**Background**

A robot mower with two driven wheels, steered by their difference in speed, needs a wheel drive: a motor with gearing and a wheel hub in one sealed unit. We make components on our own lines, so tooling can be spread over the volume. The mower's chassis, wheel and main board are fixed.

**Goals**

- 1.5 Nm at 33 rpm, both ways, from 18 V and about 10 W; 4.5 Nm for 5 s.
- At least 1,000 position steps per wheel turn, and a motor temperature signal.
- The mower can be pushed by hand when switched off.
- 2,000 hours of mowing without service.
- Works cost of at most 18 euros.
- 120,000 drives a year, two to a mower.

**Constraints**

- Chassis: a 36.3 mm opening, through which the inner part of the drive passes from outside. Round it stand three bosses, 9 mm in diameter and 8.5 mm high, 120° apart on a 54 mm circle, for 4 x 14 mm thread-forming screws.
- Wheel: a hexagon pocket, 25 mm across flats and 8 mm deep, with three M4 screws on an 18 mm circle.
- Main board: three half-bridges for each drive, good for 2 A; a 5 V supply; a ten-way connector, two rows at 2 mm pitch.
- From the outside of the chassis wall: at most 85 mm inward before the cable, and 60 mm outward to the hub's outer face.
- At most 500 g.
- Wheel load: 3.5 kg at rest. With a blocked wheel, 300 N across the axle at the middle of the hexagon and 110 N outward along it.
- Rain, wet grass and a garden hose on the wheel side; 5 to 45 °C. No water may reach the inside of the chassis.

**Design reasoning**

**Everything through a 36.3 mm hole**

At the wheel I need 1.5 Nm × 3.46 rad/s = 5.2 W, from about 10 W of supply. Motor and gearing together must therefore pass more than half of what they take in. A worm at 50% would already ask 10.4 W of the motor's shaft, and it would resist a push by hand. Spur gears on offset shafts don't use a round opening well. I put motor, planetary gearing and wheel on one line, with a 36 mm body.

A motor of this size is comfortable near 4,000 rpm, so the reduction is about 125 to 1. Two planetary stages would need 11.2 each: a 12-tooth sun then asks for a ring of 122 teeth, which in a 24 mm pitch circle means module 0.2. Three stages of 5 to 1 allow module 0.5, with 12 teeth on the sun and 48 in the ring. All three stages share these numbers.

The plain planet would have 18 teeth. I take 17 and shift the profiles outward, which makes the tooth 0.92 mm thick at its base circle. Four planets sit on a 7.5 mm radius, with 0.9 mm between neighbouring tips. Five would overlap: their centres would be 8.8 mm apart, and a planet is 9.7 mm across.

At 90% a stage the gearing passes 73%. The motor then gives 1.5 / (125 × 0.73) = 16.4 mNm at 4,125 rpm, and 49 mNm at the peak.

**Where the teeth may be plastic**

At 4.5 Nm each output planet takes 4.5 / (4 × 0.0075) = 150 N on its pin, so about 75 N on a tooth. Across a 7 mm face that bends the tooth at 6 × 75 × 0.86 / (7 × 0.92²) = 65 MPa, about all that acetal can bear. These planets are sintered steel; their hardening has yet to be specified. In the second stage a tooth sees 17 N over 5.5 mm, or 19 MPa, and the first stage sees less. There I use moulded acetal, which the cost aim favours over eight more steel gears.

The cost aim also decides how the gearing is divided. Each intermediate carrier is one sintered piece with the next sun. It has no bearing and centres itself between its planets, which helps them share the load. One sintered ring gear, 16 mm long, serves the second and third stages. The lightly loaded first ring is moulded into the plastic adapter that joins gearing and motor. Hardened needle rollers, bought at 3 mm, serve as planet pins. They are never over size, so the holes are reamed to 2.985 mm. Only the largest sorting grade is sure to be tight in every hole.

**A motor that lasts, and counts**

Brushes are the first thing to wear out in 2,000 hours, and the board has three half-bridges. I choose a three-phase brushless motor: six wound teeth round a four-pole bonded magnet. The stack is 48 sheets of 0.5 mm, interlocked in the stamping die and pressed into a deep-drawn steel can up to two dimples.

Each tooth has 56 turns of 0.315 mm wire. Current runs through four coils, 224 turns of about 70 mm, which makes 3.5 ohms. I estimate 31 mNm per ampere, still to be tested. Rated load then takes 0.62 A with the motor's own drag, and the peak 1.7 A. At full speed the motor needs 13.4 V of back-EMF and 2.2 V for the winding, 15.6 V in all.

For position, an encoder behind the rear bearing would add a magnet, a board and a cover, and eat into the 12 mm of depth I have left. Instead the rotor magnet runs on past the stack, and three Hall sensors face its end from a board 2.5 mm away. They commutate the motor and give 12 steps a turn, 1,500 at the wheel. A thermistor sits on the same board. Three phases, three signals, 5 V, ground and two thermistor wires fill the ten-way plug. They leave through a grommet moulded on to them, whose flange behind can and rear cap takes a pull on the cable. No wire crosses a turning joint.

**Holding the wheel on a short axle**

The 3.5 kg at rest, 34 N, is light work; the blocked wheel sizes the bearings. Two sealed 608 bearings stand 12.5 mm apart, and the load acts 20.8 mm beyond the outer one. That one carries 300 × 33.3 / 12.5 = 800 N, against a static rating of about 1.3 kN. Seven more millimetres of span would bring it to 620 N but use all the room outward, so I keep the short span. Plain bushes are cheaper, but as they wear the carrier tilts in its ring gear.

The shaft is cold-headed steel with a square head that drives it from the output carrier. At the circlip groove, 7.6 mm in diameter, bending is 300 × 17.2 / 43 = 120 MPa before the notch's effect. The outward 110 N passes from the shaft's head through the inner bearing into a shoulder of the housing.

In zinc, the housing's roughly 20 cm³ would weigh about 100 g more than in plastic and break the 500 g limit. I mould it in glass-filled PBT. A glass-filled polyamide could swell by 0.3% in the wet, which is 0.07 mm on a bearing seat with 0.09 mm of grip. Moulded seats stray too far for these fits, so the ring gear's pilot, both bearing seats and the seal's seat are bored in one chucking.

Eight lugs on the ring gear carry the reaction torque into the housing, at about 4,500 / (8 × 15.2 × 3.8 × 1.1) = 9 MPa. The four long screws that clamp adapter and ring gear stand clear in the ring gear's holes and carry no torque there.

**Water out, grease in**

The hub is turned from aluminium hexagon bar, which brings the wheel's 25 mm flats with it. It needs anodising, which isn't in the model yet, because a lip seal with a dust lip runs on its neck. Under the lips the hub's bore is clear of the shaft, so the press fit doesn't stretch the seal's track.

A 2 mm chloroprene gasket closes the chassis opening. The chassis bosses bottom 7 mm deep in the ears and leave a 1.5 mm gap, so the squeeze is 0.5 mm however hard the screws are driven.

**Putting it together**

The inner bearing goes into the housing, then the shaft with its carrier from the motor side. Spacer, outer bearing, shim, circlip, seal and hub follow from the wheel side. The ring gear is pressed in, and the stages are loaded from output to input while the hub is turned slowly until the teeth drop into mesh. Adapter, long screws, first planets, a loose steel washer and the gasket come next.

The motor is built apart. Its die-cast zinc flange takes the adapter's four tabs, and four radial M2 screws hold them. The same screws let a motor be exchanged. The hub is pressed on a knurl, so the output bearings are not meant to be replaced.

**Against the brief**

- Torque and speed: to be tested. The figures allow 1.5 Nm at 33 rpm on 18 V, but with a warm motor, full speed at rated load is lost when the pack sags below about 16 V. I must ask for its lowest voltage; if that is less, the coils need fewer turns.
- Peak of 4.5 Nm: to be tested, since the planets may share unevenly. In 5 s at standstill, 10 W warms the four live coils by about 12 K. A longer stall must be cut by the board.
- Power: 0.62 A × 15.6 V = 9.7 W cold, and about 10.5 W warm; to be tested.
- Current: 1.7 A estimated against 2 A; to be tested.
- Position: met, 1,500 steps against 1,000. Temperature signal: met.
- Pushing by hand: to be tested. There is no brake; the board can slow the wheel by shorting the phases, but not hold it.
- 2,000 hours: to be tested, above all on the acetal planets and the seal.
- Chassis opening: met at nominal size only, 36.1 mm across the label against 36.3 mm. Whether tolerances and run-out fit in the other 0.2 mm is to be worked out. Bosses (sockets 9.4 mm at the mouth, 9.2 mm at the floor), wheel hexagon (25 x 8 mm), M4 circle (18 mm) and plug (2 x 5 at 2 mm): met at nominal size. The buyer has still to confirm the connector's make, and boss holes that take 10 mm of screw.
- Depth: met, 73 mm inward of 85 and 53 mm outward of 60.
- Mass: about 425 g estimated, to be weighed.
- Blocked wheel: the bearings hold, at 800 N against 1.3 kN. For the shaft, the groove's notch, the drive torque and the heat treatment must still enter the sum; the hub's grip on its knurl needs one too. With both loads at once, one chassis screw may see 300 × 49 / 40.5 + 110 / 3 = 400 N, so the ears and the mower's bosses are to be tested.
- Water and temperature: to be tested. At 35 K of warming the bearing seats keep 0.05 mm of their grip, less what the plastic creeps. That loss has to be determined; if it is too great, the outer rings need retaining compound.
- Cost: not costed, nor is the line's pace for 120,000 a year planned; both must precede tooling. Acetal planets, one-piece carriers, the shared ring gear and the moulded first ring serve it.

design.py (build123d, millimetres) builds the pieces and their assembly, and ends with product, the parts list, where each made piece names the folder of its shop programs. Its other words: bodies: what moves as one, the first standing still; joins: how the copies of a body hold; joints: a tree, each at 0 in the pose drawn; flexible: thin and springy; couples: gears, screws, belts and cables; cables: drawn only; order: each copy with the way it comes from, and how far; show: about six seconds of the product at work; stands: false if it is held, hung or bolted down; mounted: what a wall, door or bench holds; part_of: the larger machine; in_place: wound, tied or threaded where it sits; carries: the load of its use; yearly: how many are made in a year; spec: the ratings, loads, sizes and flows of such a product; drives: what moves each axis; tools: tool points with their payload. Part 1 of 2:

FILE: design.py
"""Wheel drive of a small robot mower: 18 V brushless motor, three planetary stages (125 : 1), bearing housing and hexagon hub."""

from math import acos, cos, degrees, hypot, pi, radians, sin, tan

from build123d import *


# Every piece is built about its own Z axis. A station (..._Z) is a distance along the drive from the housing's
# mounting face toward the wheel; an angle about the drive counts from the upper ear toward the near one.
BODY_D = 36
MOTOR_ANGLE = 30
HUB_ANGLE = 44
LEAD_IN, LEAD_IN_LAND = 0.3, 0.15

# Housing: glass-filled PBT, which keeps its size in the wet
BARREL_D, BARREL_L, BARREL_DRAFT, RIM_WALL, EDGE_R = 42, 36, 1, 1.5, 0.4
EARS = 3
EAR_CIRCLE, EAR_W, EAR_WALL, EAR_BLEND = 54, 13.8, 1.7, 3
EAR_CROWN_Z, EAR_FOOT_Z, EAR_HOLLOW, EAR_CROWN_R = 15.5, 27.5, 0.7, 3
SOCKET_D, SOCKET_DEPTH = 9.4, 7  # a chassis boss of 9 x 8.5 bottoms in it, and leaves the gasket squeezed by 0.5
EAR_FLOOR, MOUNT_HOLE = 4, 4.3  # for a 4 x 14 thread-forming screw
BOSS_D, BOSS_END_Z = 26, 34.5
RING_SEAT_DEPTH, WEB, CARRIER_ROOM_D, SHOULDER_D = 5.5, 2.5, 23.6, 19.4
RIB_T, RIB_END_Z, POST_W, POST_END_Z = 1.9, 27, 4.4, 17.5
RING_GRIP = 0.08  # the ring gear is pressed into a pilot that runs true to the bearing seats
BEARING_GRIP = 0.09  # of which 35 K of warmth take back 0.04
GASKET_T, GASKET_BORE = 2, 35.2  # 40 Shore A, stretched over the ring gear

# Gears: all three stages have the same tooth numbers. The planets are one tooth short and shifted outward, for thick roots
MODULE, PRESSURE_ANGLE, BACKLASH = 0.5, 20, 0.03
SUN_TEETH, PLANET_TEETH, RING_TEETH, PLANETS = 12, 17, 48, 4
SUN_SHIFT, PLANET_SHIFT, RING_SHIFT = 0.3, 0.26, -0.15
SUN_TIP_D, PLANET_TIP_D, RING_TIP_D, RING_ROOT_D = 7.3, 9.7, 23.1, 25
TOOTH_DEPTH = 2.25 * MODULE
ORBIT_R = MODULE * (SUN_TEETH + RING_TEETH) / 4
STAGE_RATIO = 1 + RING_TEETH / SUN_TEETH
PLANET_W = (4, 5.5, 7)
PLATE_T = (3.5, 3, 5)
PIN_L = (7.8, 7.8, 11.8)
PIN_D, PIN_GRIP, PLANET_BORES = 3, 0.015, (3.2, 3.2, 3.05)  # the pins are needle rollers, never over size; the reamer's tolerance comes off their grip
PIN_SORT = "grade G2, sort 0/-2 um"  # only the largest sort is tight in every hole
PIN_HOLE = PIN_D - PIN_GRIP
CARRIER_D, END_FLOAT = 22.6, 0.2
WASHER_D, WASHER_HOLE, WASHER_T = 22.8, 8, 0.5
PINION_L, PINION_BORE, PINION_CHAMFER = 6, 2.98, 0.5

# Ring gear and adapter
RING_Z, LUG_W, LUG_H, LUG_INNER_R, LUG_DRAFT = -10.5, 3.2, 1.1, 15, 10
RING_L = RING_SEAT_DEPTH - RING_Z
LUG_PLAY, LUG_RELIEF = 0.03, 0.15  # beside a lug, so that the ring seats on its face; at its ends and over its top
DOG_INNER_R, DOG_OUTER_R, DOG_SPREAD = 13.2, 17.2, 18  # eight more lugs sit in the housing and take the reaction torque, at 9 MPa
SPIGOT_D, SPIGOT_DRAFT = 27.8, 5  # the ring gear's collar, a taper seat that centres the adapter
ADAPTER_L, ADAPTER_DRAFT = 9, 0.6
ADAPTER_Z = RING_Z - ADAPTER_L
ADAPTER_TEETH_L, ADAPTER_BORE = 5.5, 25.2
TAB_W, TAB_L = 10, 6
TAB_INNER_R = 14.1
WINDOW_W, WINDOW_L = 4.4, 4
TIE_CIRCLE, TIE_D, TIE_L, TIE_HOLE, TIE_PILOT, TIE_PILOT_DEPTH = 31.4, 2.2, 30, 2.4, 1.8, 10
RING_TIE_HOLE = 2.6  # the ring gear never bears on the screws
SCREW_D, SCREW_PITCH, SCREW_HOLE, RADIAL_SCREW_L = 2, 0.4, 2.2, 5
RADIAL_SCREW_Z, RADIAL_SEAT_R, RADIAL_RECESS_D = ADAPTER_Z - 2.8, 16.1, 4.6
RADIAL_TAP_DEPTH, RADIAL_DRILL_DEPTH = 3.8, 5

# Motor flange
FLANGE_T, FLANGE_DRAFT, NOTCH_MOUTH_W = 7, 1, 11.4
FLANGE_Z = ADAPTER_Z - FLANGE_T
NOTCH_FLOOR_R = TAB_INNER_R + 0.08  # at the can; its draft makes a taper seat for the tabs
GREASE_POCKET_D, GREASE_POCKET_DEPTH, CORE_DRAFT, CAST_CORNER_R = 17, 3.5, 2.5, 0.35
FACE_SCREW_D, FACE_SCREW_L, FACE_SCREW_HOLE, FACE_SCREW_CIRCLE, FACE_SCREW_GRIP, FACE_RECESS_D = 2.5, 5, 2.9, 20, 2.4, 5.6
FACE_SCREW_ANGLE = 30  # between a tab and a window, where the adapter's face closes over the recess
CLINCH_HOLE = 4.2  # for a self-clinching nut M2.5

# Can, rear cap and grommet
CAN_L, CAN_T, CAN_EDGE_R = 47, 1, 3
CAN_BORE = BODY_D - 2 * CAN_T
REAR_Z = FLANGE_Z - CAN_L
NOSE_H, NOSE_HOLE, NOSE_ROOT_R, NOSE_CORNER_R = 4.5, 7, 0.5, 0.3
DIMPLE_Z, DIMPLE_ANGLE, DIMPLE_W, DIMPLE_L, DIMPLE_DEPTH = -34.8, 9, 1.5, 1.2, 0.5  # two dimples in the wall stop the stator
RIM_TONGUE_W, RIM_NOTCH_DEPTH, STAKE_W = 14, 2.3, 3
CAP_T, CAP_SKIRT_H, CAP_BOSS_D, CAP_BOSS_H = 1.5, 4, 13.5, 6
CAP_SUNK = RIM_NOTCH_DEPTH - CAP_T
CAP_Z = REAR_Z + CAP_SUNK
GROMMET_W, GROMMET_SUNK, GROMMET_PROUD, GROMMET_INNER_R, GROMMET_DRAFT = 11.6, 4, 1, 10.6, 0.6  # flush with the can's wall, proud of its rim
GROMMET_LIP = 2  # the flange inside can and cap; it ends short of the two terminal pins beside it, which are soldered from behind
LABEL_L, LABEL_ARC, LABEL_T, LABEL_Z, LABEL_ANGLE, LABEL_CORNER_R = 29, 64, 0.1, -64.5, 84, 1

# Stator, rotor and sensor board
POLES, SHEET_T, SHEETS = 6, 0.5, 48
STATOR_D, STATOR_BORE = CAN_BORE + 0.04, 15
TOOTH_W, SHOE_R, YOKE_R, YOKE_FLAT, SLOT_MOUTH, SLOT_CORNER_R = 4.4, 8.2, 13.6, 5.8, 1.8, 0.4
INTERLOCK_R, INTERLOCK_D, INTERLOCK_H, INTERLOCK_GRIP = 15, 1.5, 0.25, 0.02
KEY_NOTCH_W, KEY_NOTCH_DEPTH = 1.6, 1
STACK_L = SHEETS * SHEET_T
LINER_T, END_PLATE_D, END_PLATE_T, GUIDE_H, WINDING_T = 0.85, 32.8, 1, 2.4, 2
COIL_TURNS, COIL_WIRE_D, ENAMELLED_D = 56, 0.315, 0.35
BOARD_POST_R, BOARD_POST_H, PEG_D, PEG_H = 15.1, 5, 1.4, 1.8
TERMINAL_R, TERMINAL_D, TERMINAL_L, TERMINAL_GRIP, TERMINAL_BOSS_D, TERMINAL_BOSS_H = 14.8, 1, 6, 0.01, 2.6, 2.3
STACK_FRONT_Z = DIMPLE_Z - DIMPLE_L / 2
STACK_Z = STACK_FRONT_Z - STACK_L
BOARD_D, BOARD_HOLE, BOARD_T, PEG_HOLE, TERMINAL_HOLE = 33.6, 6, 1, 1.5, 1.2
BOARD_Z = STACK_Z - BOARD_POST_H - BOARD_T
MAGNET_D, MAGNET_L, ROTOR_CORE_D, ROTOR_CORE_BORE = 14.2, 26.5, 10, 4  # the magnet ends 2.5 short of the board, and gives its sensors over 20 mT
BOND_PLAY = 0.03  # in seats that take retaining compound
ROTOR_SHAFT_D = ROTOR_CORE_BORE - BOND_PLAY
WAVE_D, WAVE_BORE, WAVE_T, WAVE_FREE, WAVE_GAP, CAP_RELIEF_D = 9.8, 7.9, 0.1, 1.05, 0.7, 8

# Bearings: bore, inner ring, seal, outside, width
BEARING_608, BEARING_623 = (8, 12.5, 13.1, 22, 7), (3, 5.2, 5.8, 10, 4)
SHAFT_D, _, _, SEAT_D, BEARING_W = BEARING_608
JOURNAL_D, _, _, MOTOR_SEAT_D, MOTOR_BEARING_W = BEARING_623
CAP_SEAT_D = MOTOR_SEAT_D + BOND_PLAY
NOSE_D = MOTOR_SEAT_D + BOND_PLAY + 2 * CAN_T
PILOT_BORE = round(NOSE_D) + 0.1
FRONT_BEARING_Z = FLANGE_Z + NOSE_H - CAN_T - MOTOR_BEARING_W
REAR_BEARING_Z = CAP_Z + CAP_BOSS_H - MOTOR_BEARING_W

# Output
SPACER_D, SPACER_BORE, SPACER_L = 11.5, 8.2, 5.5
SHOULDER_PLAY = 0.1  # the housing's shoulder is so much narrower than the spacer, so that the bearings are never set against each other
CARRIER_BOSS_D, CARRIER_BOSS_H = 12, 0.5
SQUARE_AF, SQUARE_CORNER_R, SQUARE_GRIP, SHAFT_HEAD_D = 8.4, 2, 0.02, 10.6  # the shaft's square head, with its ground flats toward the pins
BROACH_CORNER_R = 1.5  # the carrier grips only the flats, and stands clear of the head's trimmed corners
SHIM_D, SHIM_T, CLIP_T, CLIP_GROOVE_D, CLIP_GROOVE_W = 12, 0.2, 0.8, 7.6, 0.9  # DIN 471 for 8
HUB_BORE, KNURL_GRIP = 7.5, 0.08
HUB_RELIEF_D, HUB_RELIEF_L = 7.7, 8  # under the seal's track the neck is clear of the shaft, and isn't stretched
SHAFT_END_D = HUB_BORE + KNURL_GRIP
HEX_AF, HEX_Z, HEX_L, HEX_CHAMFER, HEX_FACE_D = 25, 43.5, 8, 22, 24.6
NECK_D, NECK_Z = 12, 32
NECK_L = HEX_Z - NECK_Z
WHEEL_SCREW_CIRCLE, WHEEL_SCREW_D, WHEEL_SCREW_PITCH = 18, 4, 0.7
SHAFT_END_Z = HEX_Z + HEX_L - 0.5
SEAL_W, SEAL_COLLAR_D, SEAL_COLLAR_H = 4, 18, 1.8
SEAL_Z = BOSS_END_Z - SEAL_W

# Stations of the gear train
PLANET_Z = [ADAPTER_Z + WASHER_T + sum(PLANET_W[:k]) + sum(PLATE_T[:k]) + (2 * k + 1) * END_FLOAT for k in range(3)]
PLATE_Z = [z + w + END_FLOAT for z, w in zip(PLANET_Z, PLANET_W)]
PINION_Z = PLANET_Z[0] + PLANET_W[0] - PINION_L
INNER_BEARING_Z = PLATE_Z[2] + PLATE_T[2] + CARRIER_BOSS_H
OUTER_BEARING_Z = INNER_BEARING_Z + BEARING_W + SPACER_L
CLIP_Z = OUTER_BEARING_Z + BEARING_W + SHIM_T
SHOULDER_Z = (INNER_BEARING_Z + BEARING_W, OUTER_BEARING_Z - SHOULDER_PLAY)
SHAFT_Z, GROOVE_Z = PLATE_Z[2] + END_FLOAT, CLIP_Z + CLIP_T - CLIP_GROOVE_W
SEAT_END_Z = NECK_Z + LEAD_IN - (SHAFT_D - HUB_RELIEF_D) / 2  # the hub's chamfer stops on this step

# Harness: ten wires in two rows of five, at the board, in the grommet and in the plug
WIRE_D, WIRE_PITCH, WIRE_ROWS_R, BUNDLE_D = 1.4, 2, 13.6, 5.5
WIRE_GRID = [(column, row) for column in (-2, -1, 0, 1, 2) for row in (-1, 1)]
PLUG_SIZE = (12, 5, 7)

AXIS_HEIGHT = BARREL_D / 2
UP = (Align.CENTER, Align.CENTER, Align.MIN)
DOWN = (Align.CENTER, Align.CENTER, Align.MAX)
OUTWARD = (Align.MIN, Align.CENTER)


def polar(r, angle):
    return r * cos(radians(angle)), r * sin(radians(angle))


def slope(angle):
    return tan(radians(angle))


def half_section(points):
    """A closed (radius, z) outline, to be revolved about Z."""
    with BuildSketch(Plane.XZ) as section:
        Polygon(*points, align=None)
    return section.sketch


def lead_in(r, z, side, way):
    """What a lead-in takes off the edge at radius r of the face at z, to be revolved. side: 1 on an outside edge, -1 in a bore;
    way: 1 if the piece lies above that face. It ends in a flat, so that a powder punch has no feather edge."""
    land_r, low_z = r - side * LEAD_IN_LAND, z + way * LEAD_IN
    return half_section([(land_r - side * LEAD_IN, z), (r + side * LEAD_IN, z), (r + side * LEAD_IN, low_z), (land_r, low_z)])


def gear_outline(teeth, shift, thinned, root_r, foot_r, head_r, tip_r):
    """Involute teeth, the first on +X. Each flank is an arc through three points of the involute, from foot_r to head_r;
    one arc through root_r joins two feet, and one through tip_r two heads."""
    pitch_r, pressure, step = MODULE * teeth / 2, radians(PRESSURE_ANGLE), 360 / teeth
    thickness = MODULE * (pi / 2 + 2 * shift * tan(pressure)) - thinned

    def flank(r, middle, side):
        roll = acos(min(base_radius(teeth) / r, 1))
        return polar(r, middle + side * degrees(thickness / (2 * pitch_r) + tan(pressure) - pressure - tan(roll) + roll))

    edges = []
    for middle in (k * step for k in range(teeth)):
        for side in (-1, 1):
            edges.append(Edge.make_three_point_arc(*(flank(r, middle, side) for r in (foot_r, (foot_r + head_r) / 2, head_r))))
        edges.append(Edge.make_three_point_arc(flank(head_r, middle, -1), polar(tip_r, middle), flank(head_r, middle, 1)))
        edges.append(Edge.make_three_point_arc(flank(foot_r, middle, 1), polar(root_r, middle + step / 2), flank(foot_r, middle + step, -1)))
    return Face(Wire(edges))


def base_radius(teeth):
    return MODULE * teeth / 2 * cos(radians(PRESSURE_ANGLE))


def spur_outline(teeth, shift, tip_d):
    """Below the base circle, each gap is one full radius."""
    return gear_outline(teeth, shift, BACKLASH, tip_d / 2 - TOOTH_DEPTH, base_radius(teeth), tip_d / 2, tip_d / 2)


def sun_outline():
    return spur_outline(SUN_TEETH, SUN_SHIFT, SUN_TIP_D)


def planet_outline():
    return spur_outline(PLANET_TEETH, PLANET_SHIFT, PLANET_TIP_D)


def ring_opening():
    """The room inside a ring gear, which has a gap on +X. The gaps end in a round root, beyond the reach of the planets' tips."""
    return gear_outline(RING_TEETH, RING_SHIFT, -BACKLASH, RING_TIP_D / 2, RING_TIP_D / 2, ORBIT_R + PLANET_TIP_D / 2 + BACKLASH, RING_ROOT_D / 2)


def lugs(angles, inner_r, outer_r, play, relief):
    """Drafted lugs of the ring gear's face, standing on z = 0; with play and relief, the pockets that take them."""
    with BuildPart() as row:
        with BuildSketch():
            with Locations(*(Rot(0, 0, angle) * Pos(inner_r - relief, 0) for angle in angles)):
                Rectangle(outer_r - inner_r + 2 * relief, LUG_W + 2 * play, align=OUTWARD)
        extrude(amount=LUG_H + relief, taper=LUG_DRAFT)
    return row.part


def adapter_lugs(play=0, relief=0):
    return lugs((0, 180), LUG_INNER_R, BODY_D / 2 + 1, play, relief)


def housing_lugs(play=0, relief=0):
    return lugs([angle + side * DOG_SPREAD for angle in range(0, 360, 90) for side in (-1, 1)], DOG_INNER_R, DOG_OUTER_R, play, relief)


def drive_square(under=0, corner_r=BROACH_CORNER_R):
    """The square between the output carrier and the shaft's head, so much smaller across than the head."""
    with BuildSketch() as square:
        RectangleRounded(SQUARE_AF - under, SQUARE_AF - under, corner_r - under / 2)
    return square.sketch


def eared_outline(barrel_d):
    """The barrel with its three blended ears."""
    with BuildSketch() as outline:
        Circle(barrel_d / 2)
        with PolarLocations(EAR_CIRCLE / 4, EARS):
            SlotCenterToCenter(EAR_CIRCLE / 2, EAR_W)
        fillet([v for v in outline.vertices() if abs(hypot(v.X, v.Y) - barrel_d / 2) < 0.01 and abs(v.Y) > 1], EAR_BLEND)
    return outline.sketch


def radial_planes(r, z):
    """Four planes that look outward, one at each of the adapter's tabs."""
    return [Plane((*polar(r, angle), z), x_dir=(0, 0, 1), z_dir=(*polar(1, angle), 0)) for angle in range(0, 360, 90)]


# ---------------------------------------------------------------- housing and output

def make_housing():
    """z = 0 is the mounting face."""
    rear_r, seat_r, seal_r, shoulder_r, pocket_r = BARREL_D / 2, (SEAT_D - BEARING_GRIP) / 2, SEAT_D / 2, SHOULDER_D / 2, (BODY_D - RING_GRIP) / 2
    front_r = rear_r - BARREL_L * slope(BARREL_DRAFT)
    crown = Vector((EAR_CIRCLE + EAR_W) / 2 - EAR_CROWN_Z * slope(BARREL_DRAFT) + 0.1, EAR_CROWN_Z)
    foot = Vector(rear_r - EAR_FOOT_Z * slope(BARREL_DRAFT) - 0.5, EAR_FOOT_Z + 0.5)
    web_z = RING_SEAT_DEPTH + WEB
    with BuildPart() as recess:
        revolve(half_section([(BOSS_D / 2 + (BOSS_END_Z - web_z) * slope(1), web_z), (front_r - RIM_WALL - (BARREL_L - web_z) * slope(0.6), web_z),
                              (front_r - RIM_WALL, BARREL_L), (0, BARREL_L), (0, BOSS_END_Z), (BOSS_D / 2, BOSS_END_Z)]), Axis.Z)
        for width, end_z, angle in ((POST_W, POST_END_Z, MOTOR_ANGLE + 45), (RIB_T, RIB_END_Z, MOTOR_ANGLE)):
            with BuildSketch(Plane.XY.offset(web_z)):
                with PolarLocations(TIE_CIRCLE / 2, 4, angle):
                    Rectangle(10, width)
            extrude(amount=end_z - web_z, taper=0.6, mode=Mode.SUBTRACT)
    with BuildPart() as housing:
        # Ears: hollow tunnels, swept down toward the wheel
        extrude(eared_outline(BARREL_D - 0.3), foot.Y, taper=BARREL_DRAFT)
        with BuildSketch(Plane.XZ) as sweep_down:
            with BuildLine():
                Polyline(foot, (0, foot.Y), (0, 0), (crown.X + 1, 0), crown)
                SagittaArc(crown, foot, EAR_HOLLOW)
            make_face()
            fillet(sweep_down.vertices().sort_by_distance(crown)[0], EAR_CROWN_R)
        revolve(axis=Axis.Z, mode=Mode.INTERSECT)
        with BuildSketch(Plane.XY.offset(SOCKET_DEPTH + EAR_FLOOR)):
            with PolarLocations(EAR_CIRCLE / 2 - 5, EARS):
                SlotCenterToCenter(10, EAR_W - 2 * EAR_WALL)
        extrude(amount=EAR_FOOT_Z, taper=-0.6, mode=Mode.SUBTRACT)
        # Barrel, with a ribbed recess round its central boss; its rim and the ears' mouths are rounded
        Cone(rear_r, front_r, BARREL_L, align=UP)
        mouths = [e for e in housing.edges() if e.geom_type not in (GeomType.LINE, GeomType.CIRCLE) and e.bounding_box().min.Z > SOCKET_DEPTH + EAR_FLOOR + 1]
        fillet([e for e in mouths if hypot(e.center().X, e.center().Y) > rear_r - 0.1], EDGE_R)
        add(recess.part, mode=Mode.SUBTRACT)
        fillet(housing.edges().group_by(Axis.Z)[-1], EDGE_R)
        # Pilot of the ring gear, seats of two 608 bearings and of the 12 x 22 lip seal
        revolve(half_section([(0, 0), (pocket_r + LEAD_IN, 0), (pocket_r, 2 * LEAD_IN), (pocket_r, RING_SEAT_DEPTH),
                              (CARRIER_ROOM_D / 2 + 0.1, RING_SEAT_DEPTH), (CARRIER_ROOM_D / 2, INNER_BEARING_Z - LEAD_IN), (seat_r, INNER_BEARING_Z + 2 * LEAD_IN),
                              (seat_r, SHOULDER_Z[0]), (shoulder_r, SHOULDER_Z[0]), (shoulder_r + 0.1, SHOULDER_Z[1]),
                              (seat_r, SHOULDER_Z[1]), (seat_r, SEAL_Z - 2 * LEAD_IN), (seal_r, SEAL_Z), (seal_r, BOSS_END_Z - 2 * LEAD_IN),
                              (seal_r + LEAD_IN, BOSS_END_Z), (0, BOSS_END_Z)]), Axis.Z, mode=Mode.SUBTRACT)
        with Locations(Location((0, 0, RING_SEAT_DEPTH), (0, 0, MOTOR_ANGLE))):
            add(housing_lugs(LUG_PLAY, LUG_RELIEF), mode=Mode.SUBTRACT)
        with Locations((0, 0, RING_SEAT_DEPTH)), PolarLocations(TIE_CIRCLE / 2, 4, MOTOR_ANGLE + 45):
            Cone(TIE_PILOT / 2 + 0.05, TIE_PILOT / 2 - 0.05, TIE_PILOT_DEPTH, align=UP, mode=Mode.SUBTRACT)
        # Chassis face: three sockets and screw holes, PCD 54
        with PolarLocations(EAR_CIRCLE / 2, EARS):
            Cone(SOCKET_D / 2, SOCKET_D / 2 - SOCKET_DEPTH * slope(1), SOCKET_DEPTH, align=UP, mode=Mode.SUBTRACT)
            Cylinder(MOUNT_HOLE / 2, SOCKET_DEPTH + EAR_FLOOR, align=UP, mode=Mode.SUBTRACT)
    return housing.part


def make_gasket():
    with BuildPart() as gasket:
        with BuildSketch():
            add(eared_outline(BARREL_D))
            Circle(GASKET_BORE / 2, mode=Mode.SUBTRACT)
            with PolarLocations(EAR_CIRCLE / 2, EARS):
                Circle(SOCKET_D / 2, mode=Mode.SUBTRACT)
        extrude(amount=GASKET_T)
    return gasket.part


def make_hub():
    """z = 0 is the back of the hexagon."""
    neck_l, bore_r, relief_r, face_r, corner_r = NECK_L, HUB_BORE / 2, HUB_RELIEF_D / 2, HEX_FACE_D / 2, HEX_AF / 2 + 2.5
    with BuildPart() as hub:
        revolve(half_section([(relief_r + LEAD_IN, -neck_l), (NECK_D / 2 - LEAD_IN, -neck_l), (NECK_D / 2, 2 * LEAD_IN - neck_l), (NECK_D / 2, 0), (corner_r, 0),
                              (corner_r, HEX_L - (corner_r - face_r) * slope(HEX_CHAMFER)), (face_r, HEX_L),
                              (bore_r + LEAD_IN, HEX_L), (bore_r, HEX_L - LEAD_IN),
                              (bore_r, HUB_RELIEF_L - neck_l + (relief_r - bore_r) * slope(20)), (relief_r, HUB_RELIEF_L - neck_l), (relief_r, LEAD_IN - neck_l)]), Axis.Z)
        # Wheel face: a hexagon of 25 across flats, with three M4 holes
        with BuildSketch():
            RegularPolygon(HEX_AF / 2, 6, major_radius=False)
        extrude(amount=HEX_Z, both=True, mode=Mode.INTERSECT)
        with PolarLocations(WHEEL_SCREW_CIRCLE / 2, 3):
            Cylinder(WHEEL_SCREW_D / 2, HEX_L, align=UP, mode=Mode.SUBTRACT)
    return hub.part


def shaft_head():
    """The (radius, z) outline of the output shaft's head as upset; its cone leads the square into the carrier."""
    end_r = SQUARE_AF / 2 - 2 * LEAD_IN
    return [(0, SHAFT_Z), (end_r, SHAFT_Z), (SHAFT_HEAD_D / 2, SHAFT_Z + (SHAFT_HEAD_D / 2 - end_r) * slope(30)), (SHAFT_HEAD_D / 2, INNER_BEARING_Z)]


def make_output_shaft():
    """A square head drives it from the carrier; its end is knurled for the hub. Its z is the station."""
    seat_r, groove_r, end_r = SHAFT_D / 2, CLIP_GROOVE_D / 2, SHAFT_END_D / 2
    with BuildPart() as shaft:
        revolve(half_section([*shaft_head(), (seat_r, INNER_BEARING_Z),
                              (seat_r, GROOVE_Z), (groove_r, GROOVE_Z), (groove_r, GROOVE_Z + CLIP_GROOVE_W), (seat_r, GROOVE_Z + CLIP_GROOVE_W),
                              (seat_r, SEAT_END_Z), (end_r, SEAT_END_Z + seat_r - end_r), (end_r, SHAFT_END_Z - 2 * LEAD_IN), (end_r - LEAD_IN, SHAFT_END_Z), (0, SHAFT_END_Z)]), Axis.Z)
        extrude(drive_square(corner_r=SQUARE_CORNER_R), SHAFT_END_Z, mode=Mode.INTERSECT)
    return shaft.part


def sleeve(outside, bore, length, edge=0):
    with BuildPart() as ring:
        Cylinder(outside / 2, length, align=UP)
        if edge:
            chamfer(ring.edges().filter_by(GeomType.CIRCLE), edge)
        if bore:
            Hole(bore / 2)
    return ring.part


def make_spacer():
    with BuildPart() as spacer:
        add(sleeve(SPACER_D, SPACER_BORE, SPACER_L))
        for z, way in ((0, 1), (SPACER_L, -1)):
            revolve(lead_in(SPACER_BORE / 2, z, -1, way), Axis.Z, mode=Mode.SUBTRACT)
    return spacer.part


def make_shim():
    return sleeve(SHIM_D, SHAFT_D + 0.1, SHIM_T)


def make_circlip():
    with BuildPart() as clip:
        with BuildSketch():
            with Locations((-0.35, 0)):
                Circle(CLIP_GROOVE_D / 2 + 1.15)
            with Locations((5.2, 1.6), (5.2, -1.6)):
                Circle(1.3)
                Circle(0.6, mode=Mode.SUBTRACT)
            Circle(CLIP_GROOVE_D / 2, mode=Mode.SUBTRACT)
            Rectangle(SHAFT_D, 1, align=OUTWARD, mode=Mode.SUBTRACT)
        extrude(amount=CLIP_T)
    return clip.part


def make_lip_seal():
    """The main lip is drawn 0.3 into the hub's neck and the dust lip 0.1, with grease between them; the collar keeps grass off both."""
    out_r, lip_r, collar_r, top = SEAT_D / 2 + 0.08, NECK_D / 2 - 0.3, SEAL_COLLAR_D / 2, SEAL_W + SEAL_COLLAR_H
    with BuildPart() as seal:
        revolve(half_section([(out_r - 1.2, 0), (out_r - LEAD_IN, 0), (out_r, LEAD_IN), (out_r, SEAL_W), (collar_r, SEAL_W), (collar_r, top), (collar_r - 0.9, top),
                              (collar_r - 0.9, SEAL_W), (lip_r + 1.5, SEAL_W), (lip_r + 0.6, SEAL_W + 1), (lip_r + 0.2, SEAL_W + 0.8), (lip_r + 0.9, SEAL_W - 0.3),
                              (lip_r, SEAL_W - 1.3), (lip_r + 0.6, SEAL_W - 2), (lip_r + 1.5, SEAL_W - 2), (lip_r + 1.8, SEAL_W - 1), (out_r - 1.2, SEAL_W - 1)]), Axis.Z)
    return seal.part


def make_inner_ring(bearing=BEARING_608):
    bore, ring, _, _, width = bearing
    return sleeve(ring, bore, width)


def make_outer_ring(bearing=BEARING_608):
    _, _, seal, outside, width = bearing
    return sleeve(outside, seal, width, LEAD_IN)


# ---------------------------------------------------------------- gearing

def ring_compact(outside=BODY_D):
    """The ring of the second and third stages as pressed. z = 0 is the face that bears on the adapter; the teeth run on through the collar."""
    with BuildPart() as ring:
        Cylinder(outside / 2, RING_L, align=UP)
        add(adapter_lugs(), rotation=(180, 0, 0))
        Cylinder(outside / 2, 3 * RING_L, mode=Mode.INTERSECT)
        Cone(SPIGOT_D / 2 - LUG_H * slope(SPIGOT_DRAFT), SPIGOT_D / 2, LUG_H, align=DOWN)
        with Locations((0, 0, RING_L)):
            add(housing_lugs())
        revolve(lead_in(BODY_D / 2, RING_L, 1, -1), Axis.Z, mode=Mode.SUBTRACT)
        revolve(lead_in(RING_TIP_D / 2, -LUG_H, -1, 1), Axis.Z, mode=Mode.SUBTRACT)
        extrude(ring_opening(), RING_L, dir=(0, 0, 1), both=True, mode=Mode.SUBTRACT)
    return ring.part


def make_ring_gear():
    with BuildPart() as ring:
        add(ring_compact())
        with PolarLocations(TIE_CIRCLE / 2, 4, 45):
            Hole(RING_TIE_HOLE / 2)
    return ring.part


def make_adapter():
    """The first stage's ring gear. z = 0 is the face that bears on the motor flange."""
    rear_r, seat_r, floor_z = BODY_D / 2 - (ADAPTER_L + TAB_L) * slope(ADAPTER_DRAFT), SPIGOT_D / 2, ADAPTER_L - LUG_H - LUG_RELIEF
    with BuildPart() as tabs:
        with BuildSketch():
            with PolarLocations(TAB_INNER_R, 4):
                Rectangle(BODY_D / 2 - TAB_INNER_R + 1, TAB_W, align=OUTWARD)
        extrude(amount=TAB_L, taper=ADAPTER_DRAFT)
        chamfer(tabs.edges().group_by(Axis.Z)[-1], LEAD_IN)
    with BuildPart() as adapter:
        Cylinder(BODY_D / 2, ADAPTER_L, align=UP)
        add(tabs.part, rotation=(180, 0, 0))
        with Locations((0, 0, -TAB_L)):
            Cone(rear_r, BODY_D / 2, ADAPTER_L + TAB_L, align=UP, mode=Mode.INTERSECT)
        with Locations(*radial_planes(RADIAL_SEAT_R, RADIAL_SCREW_Z - ADAPTER_Z)):
            Cylinder(RADIAL_RECESS_D / 2, 3, align=UP, mode=Mode.SUBTRACT)
            Cylinder(SCREW_HOLE / 2, 2, align=DOWN, mode=Mode.SUBTRACT)
        # Windows for the heads of the tie screws
        with BuildSketch(Plane.XY.offset(WINDOW_L)):
            with PolarLocations(TIE_CIRCLE / 2 + 2, 4, 45):
                SlotCenterToCenter(4, WINDOW_W)
        extrude(amount=-WINDOW_L, taper=-ADAPTER_DRAFT, mode=Mode.SUBTRACT)
        with PolarLocations(TIE_CIRCLE / 2, 4, 45):
            Hole(TIE_HOLE / 2)
        # Pockets that keep the wall even
        with BuildSketch(Plane.XY.offset(ADAPTER_L)):
            with PolarLocations(TIE_CIRCLE / 2, 8, 22.5):
                SlotOverall(5.6, 1.8, rotation=90)
            with PolarLocations(TIE_CIRCLE / 2 + 0.2, 4):
                Circle(0.9)
        extrude(amount=2 - ADAPTER_L, taper=1, mode=Mode.SUBTRACT)
        with Locations(Location((0, 0, ADAPTER_L), (180, 0, 0))):
            add(adapter_lugs(LUG_PLAY, LUG_RELIEF), mode=Mode.SUBTRACT)
        # Room for the first carrier, and the seat of the ring gear's collar
        revolve(half_section([(0, ADAPTER_TEETH_L), (ADAPTER_BORE / 2, ADAPTER_TEETH_L), (ADAPTER_BORE / 2 + 0.1, floor_z),
                              (seat_r - (ADAPTER_L - floor_z) * slope(SPIGOT_DRAFT), floor_z), (seat_r - LEAD_IN * slope(SPIGOT_DRAFT), ADAPTER_L - LEAD_IN),
                              (seat_r + LEAD_IN / 2, ADAPTER_L), (0, ADAPTER_L)]), Axis.Z, mode=Mode.SUBTRACT)
        revolve(lead_in(RING_TIP_D / 2, 0, -1, 1), Axis.Z, mode=Mode.SUBTRACT)
        extrude(ring_opening(), ADAPTER_TEETH_L, dir=(0, 0, 1), mode=Mode.SUBTRACT)
    return adapter.part


def planet(stage):
    """Teeth and bore have a lead-in at both ends, so that it goes in either way round."""
    width, bore_r = PLANET_W[stage], PLANET_BORES[stage] / 2
    with BuildPart() as wheel:
        extrude(planet_outline(), width, dir=(0, 0, 1))
        Hole(bore_r)
        chamfer([e for e in wheel.edges(Select.LAST) if e.is_closed], LEAD_IN)
        for z, way in ((0, 1), (width, -1)):
            revolve(lead_in(PLANET_TIP_D / 2, z, 1, way), Axis.Z, mode=Mode.SUBTRACT)
    return wheel.part


def make_first_planet():
    return planet(0)


def make_second_planet():
    return planet(1)


def make_third_planet():
    return planet(2)


def carrier_plate(stage):
    """The pins are pressed in from z = 0."""
    with BuildPart() as plate:
        Cylinder(CARRIER_D / 2, PLATE_T[stage], align=UP)
        for z, way in ((0, 1), (PLATE_T[stage], -1)):
            revolve(lead_in(CARRIER_D / 2, z, 1, way), Axis.Z, mode=Mode.SUBTRACT)
        with PolarLocations(ORBIT_R, PLANETS):
            Hole(PIN_HOLE / 2)
            Cone(PIN_HOLE / 2 + LEAD_IN, PIN_HOLE / 2, LEAD_IN, align=UP, mode=Mode.SUBTRACT)
    return plate.part


def sun_carrier(stage):
    """A floating carrier, in one piece with the next stage's sun."""
    height = PLATE_T[stage] + END_FLOAT + PLANET_W[stage + 1]
    with BuildPart() as carrier:
        add(carrier_plate(stage))
        extrude(sun_outline(), height, dir=(0, 0, 1))
        revolve(lead_in(SUN_TIP_D / 2, height, 1, -1), Axis.Z, mode=Mode.SUBTRACT)
    return carrier.part


def make_first_carrier():
    return sun_carrier(0)


def make_second_carrier():
    return sun_carrier(1)


def make_output_carrier():
    top = PLATE_T[2] + CARRIER_BOSS_H
    with BuildPart() as carrier:
        add(carrier_plate(2))
        with Locations((0, 0, PLATE_T[2])):
            Cone(CARRIER_BOSS_D / 2 - 0.1, CARRIER_BOSS_D / 2 - 0.2, CARRIER_BOSS_H, align=UP)
        extrude(drive_square(SQUARE_GRIP), top, mode=Mode.SUBTRACT)
        with BuildSketch(Plane.XY.offset(top - LEAD_IN)):
            add(drive_square(SQUARE_GRIP))
        extrude(amount=LEAD_IN, taper=-30, mode=Mode.SUBTRACT)
    return carrier.part


def make_pin(length=PIN_L[0]):
    return sleeve(PIN_D, 0, length, LEAD_IN)


def make_input_washer():
    return sleeve(WASHER_D, WASHER_HOLE, WASHER_T)


def make_pinion():
    """The teeth are chamfered at the end that enters the planets."""
    tip_r = SUN_TIP_D / 2
    with BuildPart() as pinion:
        extrude(sun_outline(), PINION_L, dir=(0, 0, 1))
        revolve(half_section([(tip_r - PINION_CHAMFER, PINION_L), (tip_r + LEAD_IN, PINION_L), (tip_r + LEAD_IN, PINION_L - PINION_CHAMFER - LEAD_IN)]), Axis.Z, mode=Mode.SUBTRACT)
        Hole(PINION_BORE / 2)
        Cone(PINION_BORE / 2 + LEAD_IN, PINION_BORE / 2, LEAD_IN, align=UP, mode=Mode.SUBTRACT)
    return pinion.part


# ---------------------------------------------------------------- motor

def flange_casting():
    """The motor flange as cast. z = 0 is the face that bears on the can."""
    floor_r, rim_r, floor_z, wall = NOTCH_FLOOR_R, BODY_D / 2, FLANGE_T - GREASE_POCKET_DEPTH, 1.5
    with BuildPart() as flange:
        Cone(rim_r, rim_r - FLANGE_T * slope(FLANGE_DRAFT), FLANGE_T, align=UP)
        # Four notches, flared at the rim, take the adapter's tabs
        flank = [(floor_r, TAB_W / 2 + 0.15), (floor_r + 1, TAB_W / 2 + 0.15), (rim_r - 1, NOTCH_MOUTH_W / 2), (rim_r + 1, NOTCH_MOUTH_W / 2)]
        with BuildSketch() as notches:
            with PolarLocations(0, 4):
                Polygon(*[(r, -side) for r, side in flank], *flank[::-1], align=None)
            fillet([v for v in notches.vertices() if hypot(v.X, v.Y) < floor_r + 1], CAST_CORNER_R)
        extrude(amount=FLANGE_T, taper=-FLANGE_DRAFT, mode=Mode.SUBTRACT)
        # Grease pocket, pilot bore and recesses of the two face screws
        with Locations((0, 0, floor_z)):
            Cone(GREASE_POCKET_D / 2 - GREASE_POCKET_DEPTH * slope(CORE_DRAFT), GREASE_POCKET_D / 2, GREASE_POCKET_DEPTH, align=UP, mode=Mode.SUBTRACT)
        fillet(flange.edges(Select.LAST).sort_by(Axis.Z)[0], CAST_CORNER_R)
        Cone(PILOT_BORE / 2 - 0.4, PILOT_BORE / 2 - 0.28, floor_z, align=UP, mode=Mode.SUBTRACT)
        Cone(PILOT_BORE / 2 + 0.55, PILOT_BORE / 2 - 0.45, 1, align=UP, mode=Mode.SUBTRACT)
        with PolarLocations(FACE_SCREW_CIRCLE / 2, 2, FACE_SCREW_ANGLE):
            Cone(FACE_SCREW_HOLE / 2, FACE_SCREW_HOLE / 2 + 0.1, FACE_SCREW_GRIP, align=UP, mode=Mode.SUBTRACT)
            with Locations((0, 0, FACE_SCREW_GRIP)):
                Cone(FACE_RECESS_D / 2, FACE_RECESS_D / 2 + 0.2, FLANGE_T - FACE_SCREW_GRIP, align=UP, mode=Mode.SUBTRACT)
        with BuildSketch(Plane.XY.offset(floor_z)):
            with PolarLocations(FACE_SCREW_CIRCLE / 2 - 2, 2, FACE_SCREW_ANGLE):
                Rectangle(3, FACE_RECESS_D - 0.4)
        extrude(amount=GREASE_POCKET_DEPTH, taper=-CORE_DRAFT, mode=Mode.SUBTRACT)
        # Cored out from behind, between the bosses of the screws
        with BuildSketch():
            Circle(rim_r - wall)
            Circle(GREASE_POCKET_D / 2 + wall, mode=Mode.SUBTRACT)
            with PolarLocations(0, 4):
                Rectangle(rim_r, 2.4 * SCREW_D, align=OUTWARD, mode=Mode.SUBTRACT)
            with PolarLocations(floor_r - wall, 4):
                Rectangle(rim_r, TAB_W + 2 * wall, align=OUTWARD, mode=Mode.SUBTRACT)
            with PolarLocations(FACE_SCREW_CIRCLE / 2, 2, FACE_SCREW_ANGLE):
                Circle(FACE_RECESS_D / 2 + 1.2, mode=Mode.SUBTRACT)
            offset(amount=-0.8)
            offset(amount=0.8)
        extrude(amount=FLANGE_T - 2, taper=CORE_DRAFT, mode=Mode.SUBTRACT)
        fillet(flange.edges().filter_by_position(Axis.Z, FLANGE_T - 2.01, FLANGE_T - 1.99).filter_by(Plane.XY), CAST_CORNER_R)
    return flange.part


def make_flange():
    with BuildPart() as flange:
        add(flange_casting())
        Hole(PILOT_BORE / 2)
        with Locations(*radial_planes(NOTCH_FLOOR_R, RADIAL_SCREW_Z - FLANGE_Z)):
            Cylinder(SCREW_D / 2, RADIAL_TAP_DEPTH, align=DOWN, mode=Mode.SUBTRACT)
            Cylinder((SCREW_D - SCREW_PITCH) / 2, RADIAL_DRILL_DEPTH, align=DOWN, mode=Mode.SUBTRACT)
    return flange.part


def can_body(inset, length=CAN_L):
    """The solid inside the can's outer face (inset 0) or inner face (inset CAN_T). z = 0 is the can's front."""
    wall_r, nose_r = BODY_D / 2 - inset, NOSE_D / 2 - inset
    with BuildPart() as body:
        with BuildSketch(Plane.XZ) as section:
            Polygon((0, -length), (wall_r, -length), (wall_r, -inset), (nose_r, -inset), (nose_r, NOSE_H - inset), (0, NOSE_H - inset), align=None)
            for corner, radius in (((wall_r, -inset), CAN_EDGE_R - inset), ((nose_r, -inset), NOSE_ROOT_R + inset), ((nose_r, NOSE_H - inset), NOSE_CORNER_R + CAN_T - inset)):
                fillet(section.vertices().sort_by_distance(corner)[0], radius)
        revolve(axis=Axis.Z)
    return body.part


def rim_notches(play=0):
    """The four quarters between the tongues of the can's rim, which take the rear cap's tabs."""
    with BuildSketch() as notches:
        with PolarLocations(0, 4), Locations((RIM_TONGUE_W / 2 + play, RIM_TONGUE_W / 2 + play)):
            Rectangle(BODY_D / 2, BODY_D / 2, align=Align.MIN)
    return notches.sketch


def can_blank():
    """The can as drawn and pierced, before its rim is staked."""
    with BuildPart() as can:
        add(can_body(0))
        add(can_body(CAN_T), mode=Mode.SUBTRACT)
        Cylinder(NOSE_HOLE / 2, NOSE_H, align=UP, mode=Mode.SUBTRACT)
        with PolarLocations(FACE_SCREW_CIRCLE / 2, 2, FACE_SCREW_ANGLE):
            Hole(CLINCH_HOLE / 2, 2 * CAN_T)
        with BuildSketch(Plane.XY.offset(-CAN_L)):
            add(rim_notches())
        extrude(amount=RIM_NOTCH_DEPTH, mode=Mode.SUBTRACT)
        with Locations((0, BODY_D / 2, -CAN_L)):
            Box(GROMMET_W, 6, GROMMET_SUNK, align=UP, mode=Mode.SUBTRACT)
    return can.part


def make_can():
    """Two dimples are sheared into the wall, and three tongues of the rim are staked in over the rear cap."""
    with BuildPart() as can:
        add(can_blank())
        for mode, r in ((Mode.ADD, CAN_BORE / 2 - DIMPLE_DEPTH), (Mode.SUBTRACT, BODY_D / 2 - DIMPLE_DEPTH)):
            with Locations((0, 0, DIMPLE_Z - FLANGE_Z)), PolarLocations(r, 2, DIMPLE_ANGLE):
                Box(CAN_T, DIMPLE_W, DIMPLE_L, align=(Align.MIN, Align.CENTER, Align.CENTER), mode=mode)
        for mode, r in ((Mode.ADD, CAN_BORE / 2 - 0.6), (Mode.SUBTRACT, BODY_D / 2 - 0.6)):
            with Locations((0, 0, -CAN_L)), PolarLocations(r, 3, 180, 270):
                Box(1, STAKE_W, CAP_SUNK, align=(Align.MIN, Align.CENTER, Align.MIN), mode=mode)
    return can.part


def cap_casting():
    """The rear cap as cast. z = 0 is its outer face."""
    spigot_r, seat_r, floor_z = CAN_BORE / 2 - 0.02, CAP_SEAT_D / 2, CAP_BOSS_H - MOTOR_BEARING_W - WAVE_GAP
    with BuildPart() as cap:
        revolve(half_section([(0, 0), (spigot_r, 0), (spigot_r, CAP_SKIRT_H - 1.2), (spigot_r - LEAD_IN, CAP_SKIRT_H), (spigot_r - 1.3, CAP_SKIRT_H), (spigot_r - 1.5, CAP_T),
                              (CAP_BOSS_D / 2 + 0.2, CAP_T), (CAP_BOSS_D / 2, CAP_BOSS_H), (seat_r - 0.3, CAP_BOSS_H), (seat_r - 0.5, floor_z + 0.3), (CAP_RELIEF_D / 2, floor_z + 0.3),
                              (CAP_RELIEF_D / 2 - 0.5, floor_z - 0.2), (0, floor_z - 0.2)]), Axis.Z)
        fillet([e for e in cap.edges().filter_by(GeomType.CIRCLE) if abs(e.center().Z - CAP_T) < 0.01], CAST_CORNER_R)
        with BuildSketch():
            add(rim_notches(0.1))
            Circle(BODY_D / 2 - 0.1, mode=Mode.INTERSECT)
        extrude(amount=CAP_T)
        with BuildSketch():
            with Locations((0, GROMMET_INNER_R + 5)):
                Rectangle(GROMMET_W, 10)
        extrude(amount=CAP_T, mode=Mode.SUBTRACT)
        with BuildSketch(Plane.XY.offset(CAP_T)):
            with Locations((0, CAN_BORE / 2)):
                Rectangle(GROMMET_W + 2 * GROMMET_LIP + 0.4, 10)
        extrude(amount=CAP_SKIRT_H, taper=-CORE_DRAFT, mode=Mode.SUBTRACT)
    return cap.part


def make_rear_cap():
    seat_r = CAP_SEAT_D / 2
    with BuildPart() as cap:
        add(cap_casting())
        with Locations((0, 0, CAP_BOSS_H)):
            Cylinder(seat_r, MOTOR_BEARING_W + WAVE_GAP, align=DOWN, mode=Mode.SUBTRACT)
            Cone(seat_r, seat_r + LEAD_IN, LEAD_IN, align=DOWN, mode=Mode.SUBTRACT)
    return cap.part


def wire_places():
    """Where the ten wires pass the grommet and meet the board."""
    return [(column * WIRE_PITCH, WIRE_ROWS_R + row * WIRE_PITCH / 2) for column, row in WIRE_GRID]


def grommet_outline(lip, outer_r):
    """In the plane of the rear cap's inner face. The lip runs along the edge toward the axis."""
    with BuildSketch(Plane.XY.offset(RIM_NOTCH_DEPTH)) as outline:
        with Locations((0, GROMMET_INNER_R)):
            Rectangle(GROMMET_W, 10, align=(Align.CENTER, Align.MIN))
            if lip:
                Rectangle(GROMMET_W + 2 * lip, lip, align=(Align.CENTER, Align.MAX))
        Circle(outer_r, mode=Mode.INTERSECT)
    return outline.sketch


def make_grommet():
    """Moulded on to the ten wires. Its neck fills the cut-outs of can and cap; its flange lies behind both, and takes a pull on the harness.
    z = 0 is the can's rim."""
    with BuildPart() as grommet:
        for z in (-GROMMET_PROUD, GROMMET_SUNK):
            extrude(grommet_outline(0, BODY_D / 2), z - RIM_NOTCH_DEPTH, taper=GROMMET_DRAFT)
        extrude(grommet_outline(GROMMET_LIP, CAN_BORE / 2), GROMMET_SUNK + GROMMET_LIP - RIM_NOTCH_DEPTH, taper=GROMMET_DRAFT)
        fillet(grommet.edges().group_by(Axis.Z)[0], LEAD_IN)
        with Locations(*wire_places()):
            Hole(WIRE_D / 2)
    return grommet.part


def make_label():
    with BuildPart() as label:
        revolve(half_section([(BODY_D / 2, 0), (BODY_D / 2 + LABEL_T, 0), (BODY_D / 2 + LABEL_T, LABEL_L), (BODY_D / 2, LABEL_L)]), Axis.Z, LABEL_ARC)
        fillet(label.edges().sort_by(SortBy.LENGTH)[:4], LABEL_CORNER_R)
    return label.part


def slot_corners():
    """One winding slot, about +X, from its mouth round the yoke and back."""
    half = 180 / POLES
    shoe_tip = (SHOE_R * sin(radians(half)) - SLOT_MOUTH / 2) / cos(radians(half))
    side = [Vector(u, v).rotate(Axis.Z, -half) for u, v in ((SHOE_R, shoe_tip), (SHOE_R, TOOTH_W / 2), (YOKE_R, TOOTH_W / 2), (YOKE_R, YOKE_FLAT))]
    return [(p.X, p.Y) for p in side] + [(p.X, -p.Y) for p in side[::-1]]


def slot_punch():
    """A slot with its mouth, which opens into the bore."""
    return [(STATOR_BORE / 2 - 1, -SLOT_MOUTH / 2), *slot_corners(), (STATOR_BORE / 2 - 1, SLOT_MOUTH / 2)]


def interlock_places():
    """In the yoke, behind the four teeth that have no key notch."""
    return [polar(INTERLOCK_R, 360 * k / POLES) for k in range(POLES) if k % (POLES // 2)]


def make_lamination():
    """Four half-sheared pegs lock it to the next sheet. Two notches clock the stack on the tool that presses it into the can."""
    with BuildSketch() as slot:
        Polygon(*slot_punch(), align=None)
        fillet(slot.vertices(), SLOT_CORNER_R)
    with BuildPart() as lamination:
        with BuildSketch():
            Circle(STATOR_D / 2)
            Circle(STATOR_BORE / 2, mode=Mode.SUBTRACT)
            with PolarLocations(0, POLES, 180 / POLES):
                add(slot.sketch, mode=Mode.SUBTRACT)
            with PolarLocations(STATOR_D / 2, 2):
                SlotOverall(2 * KEY_NOTCH_DEPTH, KEY_NOTCH_W, mode=Mode.SUBTRACT)
        extrude(amount=SHEET_T)
        with Locations(*interlock_places()):
            Cylinder((INTERLOCK_D + INTERLOCK_GRIP) / 2, SHEET_T + INTERLOCK_H, align=UP)
            Cylinder(INTERLOCK_D / 2, INTERLOCK_H, align=UP, mode=Mode.SUBTRACT)
    return lamination.part


def make_insulator():
    """End plate, six slot liners, coil guides, six terminal bosses and three posts. z = 0 lies on the stack, which is below it."""
    liner_l, bore_r = STACK_L / 2 - 0.1, STATOR_BORE / 2 + 0.2
    with BuildSketch() as slot:
        Polygon(*slot_corners(), align=None)
        fillet(slot.vertices(), SLOT_CORNER_R)
        offset(amount=-0.03)
    with BuildSketch() as room:
        Polygon(*slot_corners(), align=None)
        offset(amount=-LINER_T, kind=Kind.INTERSECTION)
        with Locations((bore_r - 1, 0)):
            Rectangle(4.5, SLOT_MOUTH + 0.2, align=OUTWARD)
    with BuildPart() as liner:
        extrude(slot.sketch, 2 * LEAD_IN - liner_l, taper=0.55)
        extrude(liner.faces().sort_by(Axis.Z)[0], 2 * LEAD_IN, taper=15)
        extrude(room.sketch, -liner_l, taper=-0.55, mode=Mode.SUBTRACT)
    with BuildPart() as insulator:
        with BuildSketch():
            Circle(END_PLATE_D / 2)
            Circle(bore_r, mode=Mode.SUBTRACT)
            with PolarLocations(0, POLES, 180 / POLES):
                add(room.sketch, mode=Mode.SUBTRACT)
        extrude(amount=END_PLATE_T)
        with PolarLocations(0, POLES, 180 / POLES):
            add(liner.part)
        with BuildSketch(Plane.XY.offset(END_PLATE_T)):
            with PolarLocations(SHOE_R + LINER_T - 0.6, POLES):
                Rectangle(1.1, TOOTH_W + 1.4)
            with PolarLocations(YOKE_R - LINER_T + 0.6, POLES):
                Rectangle(1.1, TOOTH_W + 4)
        extrude(amount=GUIDE_H, taper=1)
        with PolarLocations(BOARD_POST_R, 3, 180 / POLES):
            add(board_post())
        with Locations((0, 0, END_PLATE_T)), PolarLocations(TERMINAL_R, POLES):
            Cone(TERMINAL_BOSS_D / 2, TERMINAL_BOSS_D / 2 - 0.05, TERMINAL_BOSS_H, align=UP)
            Cylinder((TERMINAL_D - TERMINAL_GRIP) / 2, TERMINAL_BOSS_H, align=UP, mode=Mode.SUBTRACT)
        with Locations(*interlock_places()):
            Cylinder(INTERLOCK_D / 2 + 0.1, INTERLOCK_H + 0.05, align=UP, mode=Mode.SUBTRACT)
    return insulator.part


def board_post():
    top = BOARD_POST_H + PEG_H
    with BuildPart() as post:
        revolve(half_section([(0, END_PLATE_T), (1.2, END_PLATE_T), (1.1, BOARD_POST_H), (PEG_D / 2, BOARD_POST_H), (PEG_D / 2, top - 0.5), (PEG_D / 2 - LEAD_IN, top), (0, top)]), Axis.Z)
    return post.part

def make_terminal_pin():
    return sleeve(TERMINAL_D, 0, TERMINAL_L, 0.2)


def make_coil():
    """The winding round the tooth on +X, heaped toward the yoke to leave the needle its way. z = 0 is the middle of the stack."""
    core_w, core_l = TOOTH_W + 2 * LINER_T, STACK_L + 2 * END_PLATE_T
    with BuildPart() as coil:
        for r, depth in ((SHOE_R + LINER_T, 0.75 * WINDING_T), (YOKE_R - LINER_T, 1.25 * WINDING_T)):
            with BuildSketch(Plane.YZ.offset(r)):
                RectangleRounded(core_w + 2 * depth, core_l + 2 * depth, 1.5 * depth)
        loft(ruled=True)
        Box(2 * YOKE_R, core_w, core_l, mode=Mode.SUBTRACT)
    return coil.part


def make_sensor_board():
    with BuildPart() as board:
        add(sleeve(BOARD_D, BOARD_HOLE, BOARD_T))
        with PolarLocations(BOARD_POST_R, 3, 180 / POLES):
            Hole(PEG_HOLE / 2)
        with PolarLocations(TERMINAL_R, POLES):
            Hole(TERMINAL_HOLE / 2)
    return board.part


def make_rotor_shaft():
    """Its z is the station."""
    journal_r, body_r, shoulder_z, end_z = JOURNAL_D / 2, ROTOR_SHAFT_D / 2, REAR_BEARING_Z + MOTOR_BEARING_W, PINION_Z + PINION_L
    with BuildPart() as shaft:
        revolve(half_section([(0, REAR_BEARING_Z), (journal_r - LEAD_IN, REAR_BEARING_Z), (journal_r, REAR_BEARING_Z + LEAD_IN), (journal_r, shoulder_z), (body_r, shoulder_z),
                              (body_r, FRONT_BEARING_Z), (journal_r, FRONT_BEARING_Z), (journal_r, end_z - LEAD_IN), (journal_r - LEAD_IN, end_z), (0, end_z)]), Axis.Z)
    return shaft.part


def make_rotor_core():
    return sleeve(ROTOR_CORE_D, ROTOR_CORE_BORE, STACK_L)


def make_magnet():
    return sleeve(MAGNET_D, ROTOR_CORE_D + 0.1, MAGNET_L)


def make_wave_washer():
    """Three waves, drawn as they sit: pressed down from WAVE_FREE, they load the bearing's outer ring with 4 N."""
    rise, steps = WAVE_GAP - WAVE_T, 6
    with BuildPart() as wave:
        for k in range(steps + 1):
            angle, z = 120 * k / steps, rise * (1 - cos(2 * pi * k / steps)) / 2
            with BuildSketch(Plane.XZ.rotated((0, 0, angle))), Locations((WAVE_BORE / 2, z)):
                Rectangle((WAVE_D - WAVE_BORE) / 2, WAVE_T, align=Align.MIN)
        loft(ruled=True)
    with BuildPart() as washer:
        with PolarLocations(0, 3):
            add(wave.part)
    return washer.part


def pan_screw(d, length, head_d, head_h, point):
    """A cross-recessed pan head screw: the head stands on z = 0, the shank points to -z."""
    with BuildPart() as screw:
        with BuildSketch(Plane.XZ):
            with BuildLine():
                Polyline((0.3 * head_d, head_h), (0, head_h), (0, -length), (point[0] / 2, -length), (d / 2, point[1] - length), (d / 2, 0), (head_d / 2, 0), (head_d / 2, 0.45 * head_h))
                TangentArc((head_d / 2, 0.45 * head_h), (0.3 * head_d, head_h), tangent=(0, 1))
            make_face()
        revolve(axis=Axis.Z)
        with BuildSketch(Plane.XY.offset(head_h)):
            Rectangle(0.55 * head_d, 0.28 * d)
            Rectangle(0.28 * d, 0.55 * head_d)
        extrude(amount=-0.6 * head_h, taper=8, mode=Mode.SUBTRACT)
    return screw.part


def make_radial_screw():
    return pan_screw(SCREW_D, RADIAL_SCREW_L, 4, 1.6, (1.5, 0.25))


def make_face_screw():
    return pan_screw(FACE_SCREW_D, FACE_SCREW_L, 5, 2.1, (1.9, 0.3))


def make_clinch_nut():
    """Its body stands on z = 0, and its shank lies in the sheet."""
    with BuildPart() as nut:
        Cylinder(6.3 / 2, 1.5, align=UP)
        Cylinder(CLINCH_HOLE / 2, 0.9, align=DOWN)
        Hole(FACE_SCREW_D / 2)
    return nut.part


def make_tie_screw():
    return pan_screw(TIE_D, TIE_L, 4.2, 1.8, (0.4, 1.75))


# ---------------------------------------------------------------- harness

def make_plug():
    """JST PHDR-10VS: two rows of five at 2 mm, keyed by two ribs. The wires enter at z = 0."""
    length, width, height = PLUG_SIZE
    with BuildPart() as plug:
        Box(length, width, height, align=UP)
        Box(length + 1, width + 0.6, 1.2, align=UP)
        with Locations((-4, width / 2, 0), (4, width / 2, 0)):
            Box(1, 1.2, height - 1, align=UP)
        with GridLocations(WIRE_PITCH, WIRE_PITCH, 5, 2):
            Box(1.4, 1.4, 3, align=UP, mode=Mode.SUBTRACT)
            with Locations((0, 0, height)):
                Box(0.7, 0.7, 3, align=DOWN, mode=Mode.SUBTRACT)
    return plug.part


def make_cable_tie():
    """Drawn tight round the wires, which run along Z."""
    with BuildPart() as tie:
        Cylinder(BUNDLE_D / 2 + 0.9, 2.5)
        with Locations((BUNDLE_D / 2 + 2, 0, 0)):
            Box(3.4, 4, 4.4)
        Cylinder(BUNDLE_D / 2, 5, mode=Mode.SUBTRACT)
    return tie.part


def make_mount_tie():
    """A tie with a dished foot and a barbed stem, which is pushed into a hole of the chassis."""
    foot = BUNDLE_D / 2 + 3
    barbs = [point for k in range(4) for point in ((foot + 2.2 + 1.2 * k, 1.5), (foot + 2.2 + 1.2 * k, 2.9), (foot + 3.1 + 1.2 * k, 1.5))]
    with BuildPart() as tie:
        add(make_cable_tie())
        with BuildSketch():
            Polygon((foot, 0), (foot, 3), (foot + 1.4, 6.5), (foot + 2, 6.5), (foot + 1, 3), (foot + 1, 1.5), *barbs, (foot + 7.5, 0.8), (foot + 7.5, 0), align=None)
        revolve(axis=Axis.X)
    return tie.part


def on_axis(z, angle=MOTOR_ANGLE):
    return Plane((0, 0, AXIS_HEIGHT), x_dir=(0, 0, 1), z_dir=(1, 0, 0)).location * Location((0, 0, z), (0, 0, angle))


def spot(x, y, z):
    """A point given in the motor's own frame."""
    return (on_axis(0) * Pos(x, y, z)).position


def outward(angle):
    """The direction away from the axis, at an angle of the motor's own frame."""
    return list(spot(*polar(1, angle), 0) - spot(0, 0, 0))


def orbit(z):
    """The four places of a stage's planets and pins, each with a tooth gap toward the sun."""
    return [on_axis(z, MOTOR_ANGLE + 360 * k / PLANETS) * Pos(ORBIT_R, 0) for k in range(PLANETS)]


# The harness's middle line as (point, spread), where spread 1 is the tight bundle. It leaves the motor, passes a tie, rises in an
# open loop, drops through the mount tie behind the motor, and comes over the can to the plug.
FIRST_TIE = (-87, -16.5, 11.5)
OUTER_LOOP = [(-97, -20, 8), (-106, -19, 14), (-109, -16, 23), (-108, -9, 35), (-105, -2, 46)]
INNER_LOOP = [(-92, -16, 13), (-94, -13, 18), (-96, -8, 26), (-98, -3, 36), (-100, 1, 46)]
MOUNT_TIE = (-107, 12, 33)
RETURN = [((-107, 4, 50), 1.5), ((-110, 10, 43), 1.2), (MOUNT_TIE, 1), ((-103, 12, 19), 1.1), ((-104, 17, 8), 1.1), ((-110, 26, 8), 1.1), ((-111, 30, 19), 1.1),
          ((-103, 24, 35), 1.2), ((-89, 13, 49), 1.4), ((-74, 0, 57), 1.6), ((-66, -11, 53), 1.5), ((-68, -18, 41), 1.2)]
PLUG_PLANE = Plane((-75, -22, 20), x_dir=(7, -7, 2), z_dir=(-1, -3, -7))
